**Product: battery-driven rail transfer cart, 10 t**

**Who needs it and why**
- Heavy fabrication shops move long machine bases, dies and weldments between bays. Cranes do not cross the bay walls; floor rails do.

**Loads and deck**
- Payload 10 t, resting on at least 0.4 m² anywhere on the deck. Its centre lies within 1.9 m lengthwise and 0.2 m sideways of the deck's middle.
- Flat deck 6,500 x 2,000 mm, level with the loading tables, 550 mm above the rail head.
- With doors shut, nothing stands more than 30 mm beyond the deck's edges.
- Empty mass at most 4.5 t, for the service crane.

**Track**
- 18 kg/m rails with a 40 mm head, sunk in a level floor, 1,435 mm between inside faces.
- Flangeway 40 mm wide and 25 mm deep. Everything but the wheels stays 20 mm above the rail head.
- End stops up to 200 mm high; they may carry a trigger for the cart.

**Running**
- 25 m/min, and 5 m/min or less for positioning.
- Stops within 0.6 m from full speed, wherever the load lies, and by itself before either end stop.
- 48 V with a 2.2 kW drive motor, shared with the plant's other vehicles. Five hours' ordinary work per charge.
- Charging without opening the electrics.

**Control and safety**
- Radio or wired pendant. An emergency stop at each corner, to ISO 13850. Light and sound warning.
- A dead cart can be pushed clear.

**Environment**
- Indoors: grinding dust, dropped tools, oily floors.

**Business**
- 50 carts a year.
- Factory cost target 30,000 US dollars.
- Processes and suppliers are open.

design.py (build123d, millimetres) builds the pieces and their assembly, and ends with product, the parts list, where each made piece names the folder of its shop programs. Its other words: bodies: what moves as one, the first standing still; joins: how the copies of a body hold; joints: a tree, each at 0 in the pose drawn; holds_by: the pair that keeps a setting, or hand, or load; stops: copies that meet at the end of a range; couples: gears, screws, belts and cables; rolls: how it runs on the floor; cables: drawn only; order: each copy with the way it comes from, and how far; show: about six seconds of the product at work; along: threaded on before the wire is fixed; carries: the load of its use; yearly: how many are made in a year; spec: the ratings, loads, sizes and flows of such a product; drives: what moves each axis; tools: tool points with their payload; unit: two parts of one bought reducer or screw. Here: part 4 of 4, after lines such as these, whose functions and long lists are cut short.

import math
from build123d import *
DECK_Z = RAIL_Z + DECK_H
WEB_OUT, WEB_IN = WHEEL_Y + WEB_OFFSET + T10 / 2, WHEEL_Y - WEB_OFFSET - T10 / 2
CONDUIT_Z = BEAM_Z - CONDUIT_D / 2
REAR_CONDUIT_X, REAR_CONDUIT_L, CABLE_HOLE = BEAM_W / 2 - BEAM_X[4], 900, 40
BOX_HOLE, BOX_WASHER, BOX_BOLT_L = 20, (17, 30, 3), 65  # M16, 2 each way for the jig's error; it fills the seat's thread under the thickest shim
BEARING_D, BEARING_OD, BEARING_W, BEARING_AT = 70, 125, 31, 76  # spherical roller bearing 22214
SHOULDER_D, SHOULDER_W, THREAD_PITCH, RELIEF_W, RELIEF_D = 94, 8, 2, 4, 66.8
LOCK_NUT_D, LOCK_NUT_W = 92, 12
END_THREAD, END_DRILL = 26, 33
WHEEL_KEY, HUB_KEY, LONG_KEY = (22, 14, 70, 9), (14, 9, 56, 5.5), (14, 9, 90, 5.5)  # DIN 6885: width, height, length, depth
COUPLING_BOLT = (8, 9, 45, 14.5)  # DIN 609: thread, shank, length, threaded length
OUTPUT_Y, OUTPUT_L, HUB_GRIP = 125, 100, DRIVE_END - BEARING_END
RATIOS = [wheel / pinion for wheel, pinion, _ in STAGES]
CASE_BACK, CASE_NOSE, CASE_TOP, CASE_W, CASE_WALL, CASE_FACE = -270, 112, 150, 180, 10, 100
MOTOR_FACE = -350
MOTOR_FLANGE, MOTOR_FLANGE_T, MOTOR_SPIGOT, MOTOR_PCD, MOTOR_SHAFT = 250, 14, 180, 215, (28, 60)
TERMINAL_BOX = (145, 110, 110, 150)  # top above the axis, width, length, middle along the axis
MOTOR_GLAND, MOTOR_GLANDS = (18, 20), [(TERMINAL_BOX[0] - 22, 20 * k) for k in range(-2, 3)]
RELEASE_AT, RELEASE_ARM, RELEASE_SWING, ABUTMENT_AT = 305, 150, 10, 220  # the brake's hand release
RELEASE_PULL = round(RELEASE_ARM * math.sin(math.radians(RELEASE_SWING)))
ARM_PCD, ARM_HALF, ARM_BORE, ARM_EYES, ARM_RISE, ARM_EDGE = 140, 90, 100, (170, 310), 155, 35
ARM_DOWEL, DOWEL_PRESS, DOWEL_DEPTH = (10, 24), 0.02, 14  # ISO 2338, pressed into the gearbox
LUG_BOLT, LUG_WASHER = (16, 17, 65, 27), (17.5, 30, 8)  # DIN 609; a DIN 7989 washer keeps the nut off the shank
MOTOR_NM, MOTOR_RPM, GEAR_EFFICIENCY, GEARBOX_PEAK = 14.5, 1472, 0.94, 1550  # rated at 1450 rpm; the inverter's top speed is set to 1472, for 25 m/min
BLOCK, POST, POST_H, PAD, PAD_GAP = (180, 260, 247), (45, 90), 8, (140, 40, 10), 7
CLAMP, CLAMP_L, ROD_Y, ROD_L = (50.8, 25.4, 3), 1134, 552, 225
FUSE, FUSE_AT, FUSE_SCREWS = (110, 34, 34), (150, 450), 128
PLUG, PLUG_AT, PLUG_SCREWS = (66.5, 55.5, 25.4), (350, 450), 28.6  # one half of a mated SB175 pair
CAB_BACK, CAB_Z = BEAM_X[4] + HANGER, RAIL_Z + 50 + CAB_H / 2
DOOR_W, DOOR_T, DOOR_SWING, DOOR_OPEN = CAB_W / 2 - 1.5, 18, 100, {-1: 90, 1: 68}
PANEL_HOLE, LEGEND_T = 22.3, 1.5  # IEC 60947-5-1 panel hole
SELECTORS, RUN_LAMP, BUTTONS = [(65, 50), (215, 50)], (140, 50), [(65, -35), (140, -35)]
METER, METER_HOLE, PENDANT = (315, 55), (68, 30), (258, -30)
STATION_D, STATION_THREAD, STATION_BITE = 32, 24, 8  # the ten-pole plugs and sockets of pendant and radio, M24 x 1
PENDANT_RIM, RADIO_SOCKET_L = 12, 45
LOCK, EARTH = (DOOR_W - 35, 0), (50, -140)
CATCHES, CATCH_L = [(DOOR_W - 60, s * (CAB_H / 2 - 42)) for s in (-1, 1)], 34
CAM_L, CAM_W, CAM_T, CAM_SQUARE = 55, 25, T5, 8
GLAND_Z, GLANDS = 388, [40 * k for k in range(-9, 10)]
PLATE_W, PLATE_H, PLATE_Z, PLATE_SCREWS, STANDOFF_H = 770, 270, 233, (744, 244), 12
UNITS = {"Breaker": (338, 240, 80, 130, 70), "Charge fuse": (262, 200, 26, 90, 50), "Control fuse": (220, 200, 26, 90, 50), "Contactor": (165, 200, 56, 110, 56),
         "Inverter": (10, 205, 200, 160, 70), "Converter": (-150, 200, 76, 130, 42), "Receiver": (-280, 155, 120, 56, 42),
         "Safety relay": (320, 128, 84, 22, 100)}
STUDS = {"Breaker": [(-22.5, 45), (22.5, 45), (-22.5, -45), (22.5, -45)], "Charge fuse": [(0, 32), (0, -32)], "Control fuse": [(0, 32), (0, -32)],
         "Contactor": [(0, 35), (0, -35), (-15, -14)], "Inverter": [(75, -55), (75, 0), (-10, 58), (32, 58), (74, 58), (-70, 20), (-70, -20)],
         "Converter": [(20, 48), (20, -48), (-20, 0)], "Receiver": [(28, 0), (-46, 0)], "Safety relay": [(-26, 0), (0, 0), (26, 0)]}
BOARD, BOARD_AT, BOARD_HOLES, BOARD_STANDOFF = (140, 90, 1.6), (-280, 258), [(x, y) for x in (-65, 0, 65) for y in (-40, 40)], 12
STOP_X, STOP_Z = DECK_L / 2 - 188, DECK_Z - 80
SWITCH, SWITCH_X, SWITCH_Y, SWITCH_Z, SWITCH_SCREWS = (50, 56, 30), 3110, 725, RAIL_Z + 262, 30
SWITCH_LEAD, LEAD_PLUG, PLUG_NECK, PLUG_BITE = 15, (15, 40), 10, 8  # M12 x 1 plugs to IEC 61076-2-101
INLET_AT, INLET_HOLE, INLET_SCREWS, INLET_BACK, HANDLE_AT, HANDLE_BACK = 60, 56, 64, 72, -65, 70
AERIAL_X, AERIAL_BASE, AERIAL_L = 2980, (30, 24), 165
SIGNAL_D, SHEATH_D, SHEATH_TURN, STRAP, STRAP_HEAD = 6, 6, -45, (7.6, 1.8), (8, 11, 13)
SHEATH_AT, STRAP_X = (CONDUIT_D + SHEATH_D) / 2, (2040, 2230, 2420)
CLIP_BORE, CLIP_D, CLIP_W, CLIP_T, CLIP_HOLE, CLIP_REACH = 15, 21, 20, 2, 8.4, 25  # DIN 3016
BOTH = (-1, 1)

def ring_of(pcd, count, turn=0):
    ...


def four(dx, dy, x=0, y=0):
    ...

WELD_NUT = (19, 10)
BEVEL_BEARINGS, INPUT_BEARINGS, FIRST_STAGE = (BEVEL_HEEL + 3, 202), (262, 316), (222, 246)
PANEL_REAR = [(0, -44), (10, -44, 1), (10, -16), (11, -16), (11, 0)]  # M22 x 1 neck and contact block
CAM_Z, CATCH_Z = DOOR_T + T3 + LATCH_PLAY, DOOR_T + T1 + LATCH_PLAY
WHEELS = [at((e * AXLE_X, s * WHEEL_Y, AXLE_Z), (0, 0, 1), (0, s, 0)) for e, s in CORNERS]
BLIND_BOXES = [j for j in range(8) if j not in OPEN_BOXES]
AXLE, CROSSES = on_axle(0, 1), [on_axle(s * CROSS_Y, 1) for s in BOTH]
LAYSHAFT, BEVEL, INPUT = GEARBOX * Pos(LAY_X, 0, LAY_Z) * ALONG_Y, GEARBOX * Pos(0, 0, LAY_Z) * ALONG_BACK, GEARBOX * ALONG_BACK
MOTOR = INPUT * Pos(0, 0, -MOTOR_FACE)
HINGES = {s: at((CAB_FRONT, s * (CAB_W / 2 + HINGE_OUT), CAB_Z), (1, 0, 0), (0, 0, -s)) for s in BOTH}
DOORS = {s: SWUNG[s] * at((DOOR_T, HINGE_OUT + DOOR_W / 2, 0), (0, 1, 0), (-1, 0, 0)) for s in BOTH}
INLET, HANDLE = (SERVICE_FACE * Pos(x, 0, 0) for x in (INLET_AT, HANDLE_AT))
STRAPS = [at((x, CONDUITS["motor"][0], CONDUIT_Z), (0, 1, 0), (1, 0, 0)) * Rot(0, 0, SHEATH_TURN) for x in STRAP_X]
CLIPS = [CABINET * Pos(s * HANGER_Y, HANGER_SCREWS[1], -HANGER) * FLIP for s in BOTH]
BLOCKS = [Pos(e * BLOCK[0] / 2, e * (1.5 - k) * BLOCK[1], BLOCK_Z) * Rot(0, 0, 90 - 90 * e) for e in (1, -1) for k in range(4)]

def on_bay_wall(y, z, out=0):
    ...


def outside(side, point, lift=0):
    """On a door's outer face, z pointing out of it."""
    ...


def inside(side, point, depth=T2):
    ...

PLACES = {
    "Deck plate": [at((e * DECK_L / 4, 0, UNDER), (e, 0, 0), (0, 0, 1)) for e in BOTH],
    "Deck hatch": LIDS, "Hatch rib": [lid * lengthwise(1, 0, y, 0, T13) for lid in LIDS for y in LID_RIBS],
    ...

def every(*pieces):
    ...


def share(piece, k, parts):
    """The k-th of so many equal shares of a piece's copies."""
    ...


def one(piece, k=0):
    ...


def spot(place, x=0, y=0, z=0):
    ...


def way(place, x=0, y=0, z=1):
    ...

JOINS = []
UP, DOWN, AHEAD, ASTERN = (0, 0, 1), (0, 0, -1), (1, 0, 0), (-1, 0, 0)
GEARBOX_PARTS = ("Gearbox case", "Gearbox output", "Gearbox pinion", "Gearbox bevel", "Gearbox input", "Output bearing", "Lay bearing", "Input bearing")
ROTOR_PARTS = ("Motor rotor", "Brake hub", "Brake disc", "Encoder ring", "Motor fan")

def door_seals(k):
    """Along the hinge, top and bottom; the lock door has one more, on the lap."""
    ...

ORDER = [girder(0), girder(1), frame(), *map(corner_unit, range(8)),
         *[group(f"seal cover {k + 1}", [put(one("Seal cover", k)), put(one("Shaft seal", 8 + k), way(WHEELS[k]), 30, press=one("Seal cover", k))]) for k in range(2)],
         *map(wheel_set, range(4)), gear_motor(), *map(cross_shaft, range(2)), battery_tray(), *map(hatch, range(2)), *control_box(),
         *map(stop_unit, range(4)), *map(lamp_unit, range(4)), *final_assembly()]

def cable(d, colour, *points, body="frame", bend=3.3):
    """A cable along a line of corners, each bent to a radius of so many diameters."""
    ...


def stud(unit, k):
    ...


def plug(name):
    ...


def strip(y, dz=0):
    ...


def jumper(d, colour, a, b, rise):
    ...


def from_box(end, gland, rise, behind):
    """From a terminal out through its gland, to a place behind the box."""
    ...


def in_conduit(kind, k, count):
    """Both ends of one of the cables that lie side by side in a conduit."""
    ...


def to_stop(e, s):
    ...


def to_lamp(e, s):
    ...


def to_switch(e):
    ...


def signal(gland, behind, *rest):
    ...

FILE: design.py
def through_clip(s, gland, place, turn):
    """From behind a gland down to one of the four places in that side's clip, and on past the hanger."""
    x, _, z = spot(CLIPS[BOTH.index(s)], 0, *four(SIGNAL_D, SIGNAL_D, CLIP_REACH, CLIP_D / 2)[place])
    return x, (x, GLANDS[gland] + s * 40, z), (x, s * turn, z)


def post(block, k):
    return spot(BLOCKS[block], POST[0], k * POST[1], BLOCK[2] + POST_H)


def on_plug(end, pole):
    """Where a lead enters the mated connector: end -1 is the battery's half."""
    return spot(on_bay_wall(PLUG_AT[0] + PLUG[0] * (0.5 + end), PLUG_AT[1] - 10 + 20 * pole, PLUG[2] / 2))


def battery_lead(colour, pole):
    """It swings wide from the conduit's mouth, which leaves slack to pull the plug."""
    out, end, x = in_conduit("battery", pole, 2), on_plug(1, pole), 150 - 22 * pole
    loop = [(x, *out[1][1:]), (x, out[1][1], end[2] + 20), (end[0], end[1] + 85 + 12 * pole, end[2])]
    return cable(9, colour, *from_box(stud("Breaker", pole), 17 + pole, 135, 2720 + 20 * pole), (2640, *out[0][1:]), *loop, end, bend=3)


def tray_leads():
    """From the end posts, under the hatch's ribs: plus through the fuse, and both to the connector."""
    plus, minus, (a, b) = post(0, 1), post(7, -1), (on_plug(-1, pole) for pole in (0, 1))
    fuse_in, fuse_out = (spot(on_bay_wall(FUSE_AT[0] + s * FUSE[0] / 2, FUSE_AT[1] - 8, 22)) for s in BOTH)
    turn, cross = fuse_in[1] - 60, b[1] - 45
    return [cable(9, "red", plus, (*plus[:2], fuse_in[2]), (plus[0], turn, fuse_in[2]), (fuse_in[0], turn, fuse_in[2]), fuse_in),
            cable(9, "red", fuse_out, (fuse_out[0], fuse_out[1] + 35, fuse_out[2]), (a[0], a[1] - 35, a[2]), a),
            cable(9, "black", minus, (*minus[:2], b[2]), (minus[0], cross, b[2]), (b[0], cross, b[2]), b)]


def charge_lead():
    end = spot(INLET, z=-INLET_BACK)
    return cable(10, "black", *from_box(strip(GLANDS[15] + 16, -8), 16, 110, end[0]), (end[0], 420, end[2]), end)


def aerial_lead():
    x, y, z = spot(PLACES["Aerial"][0], y=AERIAL_BASE[0] / 2, z=AERIAL_BASE[1] / 4)
    over, behind, (held, turn, low) = STOP_Z + 9, CAB_BACK - 62, through_clip(1, 0, 2, 490)[-1]
    return cable(5, "black", *from_box(stud("Receiver", 1), 0, 120, behind), (behind, GLANDS[0], low), (held, 0, low), (held, turn, low), (2900, turn, low), (STOP_X, turn, over),
                 (STOP_X, WEB_OUT + 22, over), (x, WEB_OUT + 22, z), (x, y, z))


def release_cable():
    """A pull wire from the handle to the brake's lever, in its sheath as far as the abutment."""
    start, end = spot(HANDLE, z=-HANDLE_BACK), spot(MOTOR, y=RELEASE_ARM, z=ABUTMENT_AT)
    tied = spot(STRAPS[0], SHEATH_AT)[1:]
    sheath = cable(SHEATH_D, "black", start, (start[0], 500, start[2]), (start[0], *tied), (1950, *tied), (1700, *end[1:]), end, bend=15)
    wire = [["release handle", spot(HANDLE, z=-10 - RELEASE_PULL), way(HANDLE, z=-1)], *sheath["through"], ["brake release", spot(MOTOR, y=RELEASE_ARM, z=RELEASE_AT - 5), ASTERN]]
    return [sheath, {"d": 2, "finish": "steel", "through": wire}]


def rear_lead(k, end):
    """Down the signal conduit to the idle end; the last two cross to the far side in the rear conduit."""
    out, x = in_conduit("signal", k, 5), REAR_CONDUIT_X - 12 * (k - 3.5)
    across = [(x, -490 - 10 * (k - 3), CONDUIT_Z), (x, 490 - 20 * (k - 4), CONDUIT_Z), (-2900, 520 - 30 * (k - 4), CONDUIT_Z)]
    return signal(3 + k, 2680 - 12 * k, (2680 - 12 * k, *out[0][1:]), (-2600, *out[1][1:]), *(across if k > 2 else [(-2900, -545 - 14 * (k % 2) + 10 * k, CONDUIT_Z + 4 - 8 * k)]), *end)


def motor_lead(d, colour, k, start, gland):
    rank = (3, 1, 0, 2, 4)[k]  # the cores on the inside of the bend leave the bundle first
    out, (_, _, long, middle) = in_conduit("motor", k, 5), TERMINAL_BOX
    end = spot(MOTOR, *MOTOR_GLANDS[-1 - rank], middle + long / 2 + MOTOR_GLAND[1])
    turn = 1420 - 14 * rank
    return cable(d, colour, *from_box(start, gland, 140 if d > 6 else 75, 2700 + GLANDS[gland] / 3), (2600, *out[0][1:]), (turn, *out[1][1:]), (turn, *end[1:]), end)


def behind_door(point, depth=44 - LEGEND_T, dx=0):
    return spot(inside(-1, (point[0] + dx, point[1]), depth))


def door_wire(a, b, depth=44 - LEGEND_T):
    return cable(3, "blue", behind_door(a, dx=4), behind_door(a, 66, 4), behind_door(b, 66, -4), behind_door(b, depth, -4), body="panel door")


def door_loom():
    start, end, inward = strip(GLANDS[1] + 12, -6), behind_door(SELECTORS[0], dx=-4), way(DOORS[-1], z=-1)
    return {"d": 9, "finish": "black rubber", "through": [["frame", start, AHEAD], ["frame", (start[0] + 70, start[1], start[2] - 20), (1, 0, -0.5)], ["panel door", end, inward]]}


def stop_loom():
    """Both stop channels, out and back, from the strip straight to the pendant socket."""
    start, pins = strip(GLANDS[2] + 8, -6), (PENDANT[0], PENDANT[1] - 6)
    run = cable(5, "yellow", behind_door((SELECTORS[0][0], pins[1]), 85), behind_door(pins, 85), behind_door(pins, -PANEL_REAR[0][1]), body="panel door")
    return {**run, "through": [["frame", start, AHEAD], ["frame", (start[0] + 70, start[1], start[2] - 20), (1, 0, -0.5)], *run["through"]]}


REAR_ENDS = [to_stop(-1, -1), to_lamp(-1, -1), to_switch(-1), to_lamp(-1, 1), to_stop(-1, 1)]
LINK_RISE = 35
# Supply rails and what hangs on them
#   48 V, 55 A rated and 96 A peak: eight blocks in series, 125 A fuse and connector under the far hatch, 16 mm2 leads, two-pole 80 A breaker, contactor, inverter.
#        The rail floats: the frame carries no current.
#   58 V, 25 A: the charge socket on the service plate, by 4 mm2 cores, the strip and its 32 A fuse, to the battery side of the breaker. The doors stay shut.
#   48 V, 3 A, through the 10 A fuse, the strip and the key selector: the converter, the charge meter and the inverter's key input, which precharges it.
#   32 V three-phase, 60 A rated: inverter U, V, W to the motor by three 16 mm2 cores; the inverter limits the torque to the gearbox's 1550 N m.
#   48 V, 0.9 A: the inverter's brake driver, through output 23-24 of the safety relay, by the strip and the brake cable to the brake coil and its varistor.
#   5 V, 50 mA: the inverter's encoder input, by the strip and the encoder cable to the encoder head.
#   24 V, 5 A: converter to the relay board and its 3.15 A fuse, which feed safety relay, receiver, contactor coil, alarm lamps and door panel.
# Stop circuit
#   Two channels run on the strip from the safety relay through both contacts of the four stop buttons, then the pendant socket, then the radio socket, all in series.
#        They pass no selector and no board: the stop of each station that is plugged in works in either mode (ISO 13850), and an empty socket stops the cart.
#   Both sockets have the same ten poles: 24 V, 0 V, each channel out and back, the feed of the travel buttons, forward, reverse and fast.
#        The cart's one bridging plug links the channels only. It caps the pendant socket while the pendant is off. For work by pendant without the radio,
#        it goes into the radio socket in place of the receiver, which is then dead, so that its transmitter shows no link.
#   The pilot contact of the charge socket and the switch of the brake's hand release (two cores of the brake cable) lie in the safety relay's supply.
#   Each output of the safety relay is two force-guided contacts in series: 13-14 gives RUN (contactor, directions, run lamp), 23-24 the brake current,
#        33-34 the inverter's enable. Any stop opens all three, and the springs set the brake.
#   It closes again only when the door's reset button is pressed and let go, the contactor's mirror contact is closed, and no travel button is held (K1).
#   The contactor's coil hangs on RUN through the inverter's ready contact, which closes after the precharge and opens on a fault.
# Travel
#   Radio and pendant have two-step buttons, held to run: creep at 4 m/min, then 25. The door's buttons are reset and horn; they cannot drive.
#   The second selector chooses radio or pendant: it changes over the feed of the travel buttons, and nothing else.
#   A call sounds the alarms by K1 and pulls in K2 (forward) or K3 (reverse) through its limit switch; the inverter starts one second later.
#   A limit switch is bistable: it opens as it passes its magnet, and stays open until it passes it again on the way back.
#   The magnet belongs to the building: it stands on the rail's end stop, 20 from the switch's face, and is passed 750 before the wheel meets that stop.
# The signal leads are multi-core cables. Lugs, terminal screws and board plugs are left out
CABLES = [
    *[cable(9, "black", a, (*a[:2], a[2] + LINK_RISE), (*b[:2], b[2] + LINK_RISE), b) for a, b in ((post(k, -1), post(k + 1, 1)) for k in range(7))],
    *tray_leads(), battery_lead("red", 0), battery_lead("black", 1),
    jumper(9, "red", stud("Breaker", 2), stud("Contactor", 0), 112), jumper(9, "red", stud("Contactor", 1), stud("Inverter", 0), 125), jumper(9, "black", stud("Breaker", 3), stud("Inverter", 1), 150),
    charge_lead(), jumper(5, "red", stud("Breaker", 0), stud("Charge fuse", 0), 100), jumper(5, "red", stud("Charge fuse", 1), strip(GLANDS[15] - 12, -8), 85),
    jumper(5, "black", strip(GLANDS[15] + 2, -10), stud("Breaker", 1), 170),
    *[motor_lead(9, "orange", place, stud("Inverter", 2 + k), 10 + k) for k, place in enumerate((0, 3, 4))],
    motor_lead(6, "black", 2, strip(GLANDS[9]), 9), motor_lead(6, "green", 1, strip(GLANDS[8]), 8),
    jumper(3, "red", stud("Breaker", 2), stud("Control fuse", 1), 128), jumper(3, "red", stud("Control fuse", 0), strip(GLANDS[14] + 12, -6), 72),
    jumper(3, "black", stud("Inverter", 1), stud("Converter", 1), 165), jumper(3, "red", stud("Converter", 0), strip(GLANDS[6] - 20, -6), 66),
    jumper(3, "black", stud("Converter", 1), strip(GLANDS[7] - 20, -6), 90), jumper(4, "blue", plug("commands"), strip(GLANDS[3] - 20, -6), 95),
    jumper(4, "blue", stud("Converter", 2), plug("supply"), 80),
    jumper(7, "yellow", spot(PLACES["Radio socket"][0], z=RADIO_SOCKET_L), strip(GLANDS[4] + 20, -6), 130),
    jumper(4, "blue", plug("inverter"), stud("Inverter", 6), 110), jumper(4, "blue", plug("contactor"), stud("Contactor", 2), 190),
    jumper(4, "blue", plug("safety"), stud("Safety relay", 0), 176), jumper(5, "blue", stud("Safety relay", 1), strip(GLANDS[14] - 20, -6), 180),
    jumper(4, "red", stud("Safety relay", 2), strip(GLANDS[9] - 10, -6), 215),
    *[jumper(4, "blue", plug(name), strip(y, -6), 62) for name, y in (("limits", GLANDS[1] - 28), ("alarms", GLANDS[1] - 10), ("door", GLANDS[2] - 12))],
    jumper(5, "blue", strip(GLANDS[8] + 20, -6), stud("Inverter", 5), 105),
    *[lead for s, stop, lamp in ((-1, 1, 2), (1, 15, 14)) for lead in (
        signal(stop, *through_clip(s, stop, 0, 520), (2900, s * 520, GLAND_Z - 25), *to_stop(1, s)),
        signal(lamp, *through_clip(s, lamp, 1, 560), (2900, s * 560, GLAND_Z - 35), *to_lamp(1, s)))],
    signal(13, *through_clip(1, 13, 3, 540), *to_switch(1)),
    *[rear_lead(k, end) for k, end in enumerate(REAR_ENDS)], aerial_lead(), *release_cable(),
    door_loom(), stop_loom(), door_wire(SELECTORS[0], RUN_LAMP), door_wire(RUN_LAMP, SELECTORS[1]), door_wire(SELECTORS[1], METER, 30),
    door_wire(SELECTORS[0], BUTTONS[0]), door_wire(*BUTTONS), door_wire(BUTTONS[1], PENDANT, 44), door_wire(PENDANT, SELECTORS[1]), door_wire(PENDANT, METER, 30),
]

# ---------------------------------------------------------------- pieces
RED, WHITE, BLACK, GREY = "#d80f1e paint", "#eeeeea paint", "#17191a paint", "#4a5a68 paint"
S235, C45, DC01 = "mild steel S235", "steel C45", "steel DC01"


def made(material, finish, *names, **more):
    return {name: {"folder": name.lower().replace(" ", "_"), "material": material, "finish": finish, **more} for name in names}


def bought(name, material, finish, grams, *threads):
    return {"bought": name, "material": material, "finish": finish, "grams": grams, **({"threads": list(threads)} if threads else {})}


def thread(male, d, pitch, a, b):
    return {"male": male, "d": d, "pitch": pitch, "from": a, "to": b}


GEARBOX_NAME = "helical-bevel gearbox 64.76:1, 1550 N m, double output shaft 50 x 100, dowelled side faces, IEC 100 adapter"
MOTOR_NAME = "brake motor 2.2 kW 1450 rpm for a 48 V inverter, IEC 100 B5, with 20 N m spring brake, hand release with switch, and encoder"
COUPLING_NAME, RELEASE_NAME = "flexible half of a gear coupling, size 1.5, 2000 N m, bore 50", "pull cable with twist-lock T handle, M22 panel mount"
BEARING_NAME, HINGE_NAME, LOCK_NAME = "spherical roller bearing 22214", "weld-on hinge 80 with 100 degree stop", "quarter-turn cabinet lock M22"
NECK = thread(True, 22, 1, (0, 0, 0), (0, 0, -16))
CASE_THREADS = [thread(False, 12, 1.75, (x, s * CASE_FACE, z), (x, s * (CASE_FACE - 24), z)) for s in BOTH for x, z in ring_of(ARM_PCD, 4, 45)]
CASE_THREADS += [thread(False, 12, 1.75, (MOTOR_FACE, y, z), (MOTOR_FACE + 18, y, z)) for y, z in ring_of(MOTOR_PCD, 4, 45)]
OUTPUT_THREADS = [thread(False, 12, 1.75, (0, 0, s * (OUTPUT_Y + OUTPUT_L)), (0, 0, s * (OUTPUT_Y + OUTPUT_L - END_THREAD))) for s in BOTH]
STANDARD = {"Cover screw": "ISO4017 M10x30", "Box bolt": f"ISO4017 M16x{BOX_BOLT_L}", "Box washer": "ISO7089 M16", "End screw": "ISO4017 M12x30", "Coupling nut": "ISO7040 M8",
            "Motor bolt": "ISO4017 M12x30", "Arm bolt": "ISO4017 M12x30", "Arm dowel": "ISO2338 {}x{}".format(*ARM_DOWEL), "Lug nut": "ISO7040 M16",
            "Clamp rod": f"ROD M10x{ROD_L}", "Clamp nut": "ISO7040 M10", "Tray washer": "ISO7089 M12", "Tray bolt": "ISO4017 M12x30",
            "Clinch nut": "CLINCH M5", "Side screw": "ISO7045 M5x8", "Earth stud": "STUD M6x12", "Cam screw": "ISO7045 M6x12",
            "Gland": "GLAND M16", "Gland nut": "ISO4035 M16x1.5", "Plate standoff": f"STANDOFF M6x{STANDOFF_H}", "Plate screw": "ISO7045 M6x12", "Unit screw": "ISO7045 M5x8",
            "Board standoff": f"STANDOFF M3x{BOARD_STANDOFF}", "Board screw": "ISO7045 M3x6", "Hanger washer": "ISO7089 M8", "Hanger screw": "ISO4017 M8x55",
            "Hanger nut": "ISO7040 M8", "Guard screw": "ISO4017 M8x12", "Fuse screw": "ISO7045 M6x12", "Socket screw": "ISO7045 M6x35", "Inlet screw": "ISO7045 M5x12",
            "Cup screw": "ISO7380 M8x12", "Lamp screw": "ISO7045 M5x12", "Switch screw": "ISO7045 M5x12"}
PIECES = {
    **made(S235, "#b4b5b4 paint", "Deck plate", "Deck hatch", "Hatch rib"),
    **made(S235, RED, "Bottom flange", "Girder web", "Diaphragm", "Wheel cheek", "Bearing seat", "Knee plate", "Overhang flange", "Seat rib", "Cross beam", "Drive beam", "Outrigger",
           "Cheek tie", "Middle stringer", "Deck stringer", "Lifting lug", "Middle edge plate", "End edge plate", "Middle edge flange", "End edge flange", "Control end plate", "Idle end plate", "Box hanger", "Torque lug",
           "End stringer", "Service plate", "Service cheek", "Service edge plate", "Switch bracket", "Signal conduit", "Battery conduit", "Motor conduit", "Rear conduit"),
    **made("steel S355", RED, "Tray beam", "Fuse beam"),  # the most heavily loaded pieces of the frame
    **made("alloy steel 42CrMo4", "#35302c paint", "Wheel", inside=RED),
    **made("alloy steel 42CrMo4", "steel", "Drive shaft", "Idle shaft"),
    **made("cast steel", BLACK, "Bearing box"),
    **made(S235, BLACK, "Blind cover", "Seal cover", "Torque arm", "Coupling guard", "Battery tray", "Battery clamp", "Cup flange", "Cup tube", "Cup floor"),
    **made(C45, "blackened steel", "Spacer sleeve", "Cross shaft", "Coupling hub", "Gearbox hub", "End washer"),
    **made("card", "card", "Cover gasket"),  # oil-proof gasket paper
    **made(DC01, WHITE, "Box shell", "Box side", "Side cover", "Panel door", "Lock door"),
    **made(S235, WHITE, "Hinge post", "Door rail", "Door lap"),
    **made("foam", "black rubber", "Side gasket", "Battery pad", "Door seal", "Sill seal"),  # closed-cell EPDM sponge
    **made(S235, "blackened steel", "Lock cam", "Locating ring", "Seat shim", "Lug shim"),
    **made(S235, "zinc steel", "Mounting plate"),
    **made("FR4", "green plastic", "Relay board"),
    **{name: {"bought": size} for name, size in STANDARD.items()},
    **{name: {"bought": STANDARD[name], "finish": "blackened steel"} for name in ("Cover screw", "Box bolt", "Box washer")},
    "Cup screw": {"bought": STANDARD["Cup screw"], "finish": "zinc steel"},
    **{name: bought(f"fitted bolt DIN 609 M{d}x{length}, class 8.8", "bolt steel 23MnB4", "blackened steel", grams, thread(True, d, pitch, (0, 0, threaded - length), (0, 0, -length)))
       for name, (d, _, length, threaded), pitch, grams in (("Coupling bolt", COUPLING_BOLT, 1.25, 27), ("Lug bolt", LUG_BOLT, 2, 145))},
    "Lug washer": bought("washer DIN 7989 M16", S235, "zinc steel", 29),
    "Gear hub": bought(COUPLING_NAME, C45, "blackened steel", 1700), "Gear sleeve": bought(COUPLING_NAME, C45, "blackened steel", 2600),
    "Tray nut": bought("hexagon weld nut DIN 929 M12", S235, RED, 14, thread(False, 12, 1.75, (0, 0, 0), (0, 0, WELD_NUT[1]))),
    **{name: bought(f"parallel key DIN 6885 A {key[0]}x{key[1]}x{key[2]}", C45, "steel", round(math.prod(key[:3]) * 0.0074)) for name, key in (("Wheel key", WHEEL_KEY), ("Hub key", HUB_KEY), ("Long key", LONG_KEY))},
    "Bearing inner": bought(BEARING_NAME, "bearing steel 100Cr6", "steel", 1000),
    "Bearing outer": bought(BEARING_NAME, "bearing steel 100Cr6", "steel", 550),
    "Shaft seal": bought("radial shaft seal 85x110x12", "rubber NBR", "black rubber", 75),
    "Lock nut": bought("self-locking bearing nut M70x2", C45, "steel", 240, thread(False, BEARING_D, THREAD_PITCH, (0, 0, 0), (0, 0, LOCK_NUT_W))),
    "Grease nipple": bought("grease nipple DIN 71412 M10x1", "steel", "zinc steel", 7, thread(True, 10, 1, (0, 0, 0), (0, 0, -6.5))),
    "Gearbox case": bought(GEARBOX_NAME, "cast iron", GREY, 46000, *CASE_THREADS),
    "Gearbox output": bought(GEARBOX_NAME, "steel", "steel", 18500, *OUTPUT_THREADS),
    **{name: bought(GEARBOX_NAME, "steel", "steel", grams) for name, grams in zip(GEARBOX_PARTS[2:], (3200, 2300, 1150, 600, 200, 240))},
    **{name: bought(MOTOR_NAME, material, finish, grams) for name, material, finish, grams in (
        ("Motor housing", "cast iron", GREY, 17000), ("Motor stator", "electrical steel M400-50A", "copper", 11500), ("Motor rotor", "steel", "steel", 7600),
        ("Motor bearing", "steel", "steel", 200), ("Brake hub", "steel", "steel", 110), ("Brake disc", "bakelite", "#4a3b30 plastic", 220), ("Brake plate", "steel", "zinc steel", 1000),
        ("Brake magnet", "steel", "zinc steel", 3900), ("Brake coil", "copper", "copper", 900), ("Brake spring", "spring steel", "steel", 6), ("Release lever", "steel", "zinc steel", 230),
        ("Encoder head", "PA6-GF30", "black plastic", 90), ("Encoder ring", "steel", "steel", 110), ("Motor fan", "PP", "black plastic", 110), ("Fan cowl", "steel DC01", GREY, 1000))},
    "Battery block": bought("sealed gel traction battery 6 V 150 Ah", "PP", "#26292c plastic", 30000),
    "Battery fuse": bought("fuse 125 A 80 V in covered holder", "PBT-GF30 V0", "#26292c plastic", 170),
    **{name: bought("two-pole battery connector SB175, 175 A", "PC", "#2858b0 plastic", 130) for name in ("Battery socket", "Battery plug")},
    "Hinge fixed": bought(HINGE_NAME, S235, WHITE, 100), "Hinge moving": bought(HINGE_NAME, S235, WHITE, 48),
    **{name: bought("weld-on steel turn catch with friction washer", S235, WHITE, grams) for name, grams in (("Catch post", 30), ("Catch tongue", 23))},
    "Lock body": bought(LOCK_NAME, "zinc", "black plastic", 50, thread(True, 22, 1, (0, 0, 0), (0, 0, -DOOR_T))),
    "Lock spindle": bought(LOCK_NAME, "zinc", "black plastic", 40, thread(False, 6, 1, (0, 0, 0.2 - CAM_T - CAM_Z), (0, 0, 10 - CAM_Z))),
    "Legend plate": bought("legend holder for 22 mm devices", "ABS", "#3c3f42 plastic", 2),
    "Selector": bought("three-pole selector switch 22 mm 60 V 6 A", "PA6", "black plastic", 45, NECK),
    "Push button": bought("push button 22 mm 24 V 3 A", "PA6", "black plastic", 40, NECK),
    "Run lamp": bought("pilot lamp 22 mm 24 V 0.5 W", "PC", "#10a080 plastic", 25, NECK),
    "Pendant socket": bought("pendant socket 10-pole 24 V", "zinc", "chrome", 65, NECK, thread(False, STATION_THREAD, 1, (0, 0, PENDANT_RIM), (0, 0, PENDANT_RIM - STATION_BITE))),
    "Bridging plug": bought("bridging plug 10-pole with two links", "zinc", "chrome", 35, thread(True, STATION_THREAD, 1, (0, 0, 0), (0, 0, -STATION_BITE))),
    "Radio socket": bought("cable socket 10-pole 24 V", "PA6", "black plastic", 35, thread(False, STATION_THREAD, 1, (0, 0, 0), (0, 0, STATION_BITE))),
    "Charge meter": bought("battery charge meter 48 V 0.5 W", "ABS", "#8c949c plastic", 60),
    "Panel nut": bought("panel nut M22x1", "brass C360", "nickel", 8, thread(False, 22, 1, (0, 0, 0), (0, 0, 5))),
    "Stop button": bought("emergency stop button 22 mm, 40 mushroom, two NC 24 V 2 A, sealed, M12 plug", "PA6", "#e8402a plastic", 60, NECK,
                          thread(True, 12, 1, (0, 0, PANEL_REAR[0][1]), (0, 0, PANEL_REAR[0][1] - PLUG_NECK))),
    "Stop collar": bought("yellow stop collar 60", "ABS", "#f0c020 plastic", 15),
    "Breaker": bought("two-pole DC circuit breaker and isolator 80 A 80 V", "PBT-GF30 V0", "#d8d8d0 plastic", 900),
    "Charge fuse": bought("fuse 32 A 80 V in holder", "PBT-GF30 V0", "#a02a1c plastic", 130),
    "Control fuse": bought("fuse 10 A 80 V in holder", "PBT-GF30 V0", "#a02a1c plastic", 130),
    "Contactor": bought("DC contactor 125 A 48 V, coil 24 V 7 W, with mirror contact", "PBT-GF30 V0", "#b8481c plastic", 450),
    "Inverter": bought("AC motor controller 48 V 150 A with two speeds, precharge, ready contact, brake driver and encoder input", "aluminium A380", "#202224 plastic", 2400),
    "Converter": bought("DC-DC converter 48 V to 24 V 5 A", "aluminium 6063-T6", "aluminium", 550),
    "Receiver": bought("radio remote receiver 24 V 2 W, two-step, with two stop contacts, 10-pole plug and aerial socket", "ABS", "#e07818 plastic", 280,
                       thread(True, STATION_THREAD, 1, *[(*STUDS["Receiver"][0], UNITS["Receiver"][4] + z) for z in (0, STATION_BITE)])),
    "Aerial": bought("whip aerial 433 MHz on magnet base", "TPE", "black rubber", 70),
    "Safety relay": bought("two-channel safety relay 24 V 2.5 W, monitored reset, three outputs 6 A", "PA6 V0", "#f0c020 plastic", 190),
    "Charge socket": bought("charge inlet 60 V 32 A with pilot contact and spring cap, IP67", "PA6", "#a02a1c plastic", 260),
    "Release mount": bought(RELEASE_NAME, "steel", "zinc steel", 130, NECK), "Release handle": bought(RELEASE_NAME, "steel", "#e8402a plastic", 60),
    "Terminal strip": bought("terminal strip on rail, 41 x 3 ways 32 A", "PA6 V0", "#9a9c9a plastic", 800),
    "Alarm lamp": bought("sound and light alarm 24 V 6 W, M12 plug", "PC", "#f07010 plastic", 380, thread(True, 12, 1, (0, 0, 0), (0, 0, -PLUG_NECK))),
    "Limit switch": bought("bistable magnetic limit switch 24 V 1 A, range 40 mm, M12 plug", "PBT-GF30", "#dcdcd8 plastic", 120,
                           thread(True, 12, 1, *[(SWITCH[0] / 2 + x, SWITCH_LEAD, SWITCH[2] / 2) for x in (0, PLUG_NECK)])),
    "Lead plug": bought("keyed plug M12 x 1, four poles, 24 V 4 A, IP67", "TPU", "black plastic", 18, thread(False, 12, 1, (0, 0, 0), (0, 0, PLUG_BITE))),
    "Conduit bush": bought("end bush for 38 conduit", "rubber EPDM", "black rubber", 3),
    "Grommet": bought("cable grommet 40", "rubber EPDM", "black rubber", 10),
    "Cable tie": bought("cable tie 7.6 x 200, 535 N", "PA6", "black plastic", 3),
    "Cable clip": bought("rubber-lined cable clip DIN 3016, 15 x 20, for M8", "steel", "zinc steel", 19),
}


def wheel_body(k):
    names = [(every("Drive shaft") + every("Idle shaft"))[k], *(one(piece, k) for piece in ("Wheel", "Wheel key", "Spacer sleeve")), *share("Bearing inner", k, 4)]
    return names + [one("Lock nut", i) for i, j in enumerate(BLIND_BOXES) if j // 2 == k]


def door_parts(k):
    return share("Hinge moving", k, 2) + [one("Door rail", k)] + door_seals(k)


def hinge(name, place, axis, on="frame", **more):
    return {"name": name, "type": "hinge", "on": on, "moves": name, "at": spot(place), "axis": axis, **more}


ACROSS, RATIO, PAYLOAD_KG = (0, 1, 0), math.prod(RATIOS), 10000
DOOR_BODIES = dict(zip(BOTH, ("panel door", "lock door")))
product = {
    "name": "Heavy load rail transfer cart, 10 t",
    "yearly": 50,
    "pieces": PIECES,

    "bodies": {
        "frame": every("Deck plate"),
        "drive axle": wheel_body(0) + wheel_body(1) + every("Cross shaft", "Long key", "Coupling hub", "Hub key", "Gearbox hub", "Gear hub", "Gear sleeve", "End washer", "End screw",
                                                            "Coupling bolt", "Coupling nut", "Gearbox output"),
        "near idle wheel": wheel_body(2), "far idle wheel": wheel_body(3),
        "pinion shaft": ["Gearbox pinion-1"], "bevel shaft": ["Gearbox bevel-1"], "motor shaft": every("Gearbox input", *ROTOR_PARTS),
        "panel door": every("Panel door", "Door lap", "Catch post", "Legend plate", "Selector", "Run lamp", "Push button", "Pendant socket", "Bridging plug", "Charge meter")
                      + every("Panel nut")[:6] + door_parts(0),
        "lock door": every("Lock door", "Earth stud", "Lock body") + ["Panel nut-7"] + door_parts(1),
        "lower catch": ["Catch tongue-1"], "upper catch": ["Catch tongue-2"],
        "lock": every("Lock spindle", "Lock cam", "Cam screw"),
        "brake release": ["Release lever-1"], "release handle": ["Release handle-1"],
    },
    # Weld beads and bevels are not drawn, nor the thread locker on each screw that has no nylon nut
    "joins": JOINS,
    "joints": [
        hinge("drive axle", AXLE, ACROSS), hinge("near idle wheel", WHEELS[2], ACROSS), hinge("far idle wheel", WHEELS[3], ACROSS),
        hinge("pinion shaft", LAYSHAFT, ACROSS), hinge("bevel shaft", BEVEL * Pos(0, 0, BEVEL_BEARINGS[1]), AHEAD), hinge("motor shaft", MOTOR, AHEAD),
        *[hinge(DOOR_BODIES[s], HINGES[s], (0, 0, s), range=[-DOOR_OPEN[s], DOOR_SWING - DOOR_OPEN[s]], holds_by="hand") for s in BOTH],
        *[hinge(name, inside(-1, CATCHES[k], CATCH_Z), way(DOORS[-1], z=BOTH[k]), on="panel door", after={"panel door": -DOOR_OPEN[-1]}, holds_by=[one("Catch post", k), one("Catch tongue", k)])
          for k, name in enumerate(("lower catch", "upper catch"))],
        hinge("lock", outside(1, LOCK), way(DOORS[1], z=-1), on="lock door", range=[0, 90], holds_by=["Lock body-1", "Lock spindle-1"]),
        hinge("brake release", MOTOR * Pos(0, 0, RELEASE_AT), DOWN, range=[0, RELEASE_SWING]),
        {"name": "release handle", "type": "slide", "on": "frame", "moves": "release handle", "at": spot(HANDLE), "axis": ACROSS, "range": [0, RELEASE_PULL],
         "holds_by": every("Release mount", "Release handle")},
    ],
    "stops": [stop for k, s in enumerate(BOTH) for stop in (
        {"joint": DOOR_BODIES[s], "at": -DOOR_OPEN[s], "between": [("Panel door-1", "Lock door-1")[k], "Box shell-1"]},
        {"joint": DOOR_BODIES[s], "at": DOOR_SWING - DOOR_OPEN[s], "between": [one("Hinge moving", 2 * k), one("Hinge fixed", 2 * k)]})]
             + [{"joint": "release handle", "at": end, "between": every("Release handle", "Release mount")} for end in (0, RELEASE_PULL)],
    "couples": [
        {"follows": "pinion shaft", "drive": "drive axle", "ratio": -RATIOS[0], "between": ["Gearbox pinion-1", "Gearbox output-1"], "unit": True},
        {"follows": "bevel shaft", "drive": "pinion shaft", "ratio": -RATIOS[1], "between": ["Gearbox bevel-1", "Gearbox pinion-1"], "unit": True},
        {"follows": "motor shaft", "drive": "bevel shaft", "ratio": -RATIOS[2], "between": ["Gearbox input-1", "Gearbox bevel-1"], "unit": True},
        {"follows": "brake release", "drive": "release handle", "ratio": RELEASE_SWING / RELEASE_PULL, "cable": True},
    ],
    "rolls": {"along": AHEAD, "wheels": [["drive axle", "Wheel-1"], ["drive axle", "Wheel-2"], ["near idle wheel", "Wheel-3"], ["far idle wheel", "Wheel-4"]], "driven_by": "drive axle"},
    "drives": [{"joint": "drive axle", "by": ["Motor stator-1", "Motor rotor-1"], "rated": round(MOTOR_NM * RATIO * GEAR_EFFICIENCY), "peak": GEARBOX_PEAK,
                "speed": round(6 * MOTOR_RPM / RATIO), "brake": True}],
    "tools": [{"on": "Deck plate-2", "at": (0, 0, DECK_Z), "payload_kg": PAYLOAD_KG}],
    "carries": [{"on": every("Deck plate", "Deck hatch"), "newtons": 9.81 * PAYLOAD_KG}],
    "cables": CABLES,
    "order": ORDER,
    "show": [{"move": {DOOR_BODIES[-1]: -DOOR_OPEN[-1]}, "seconds": 0.5}, {"move": {"lower catch": 90, "upper catch": 90}, "seconds": 0.2},
             {"move": {DOOR_BODIES[1]: -DOOR_OPEN[1]}, "seconds": 0.5}, {"move": {"lock": 90}, "seconds": 0.3},
             {"move": {"drive axle": 380}, "seconds": 3}, {"move": {"drive axle": 130}, "seconds": 2}],
    "spec": {"grams": 4_000_000, "size": [None, None, DECK_Z], "volts": 48, "watts": 2200, "run_hours": 5},
}
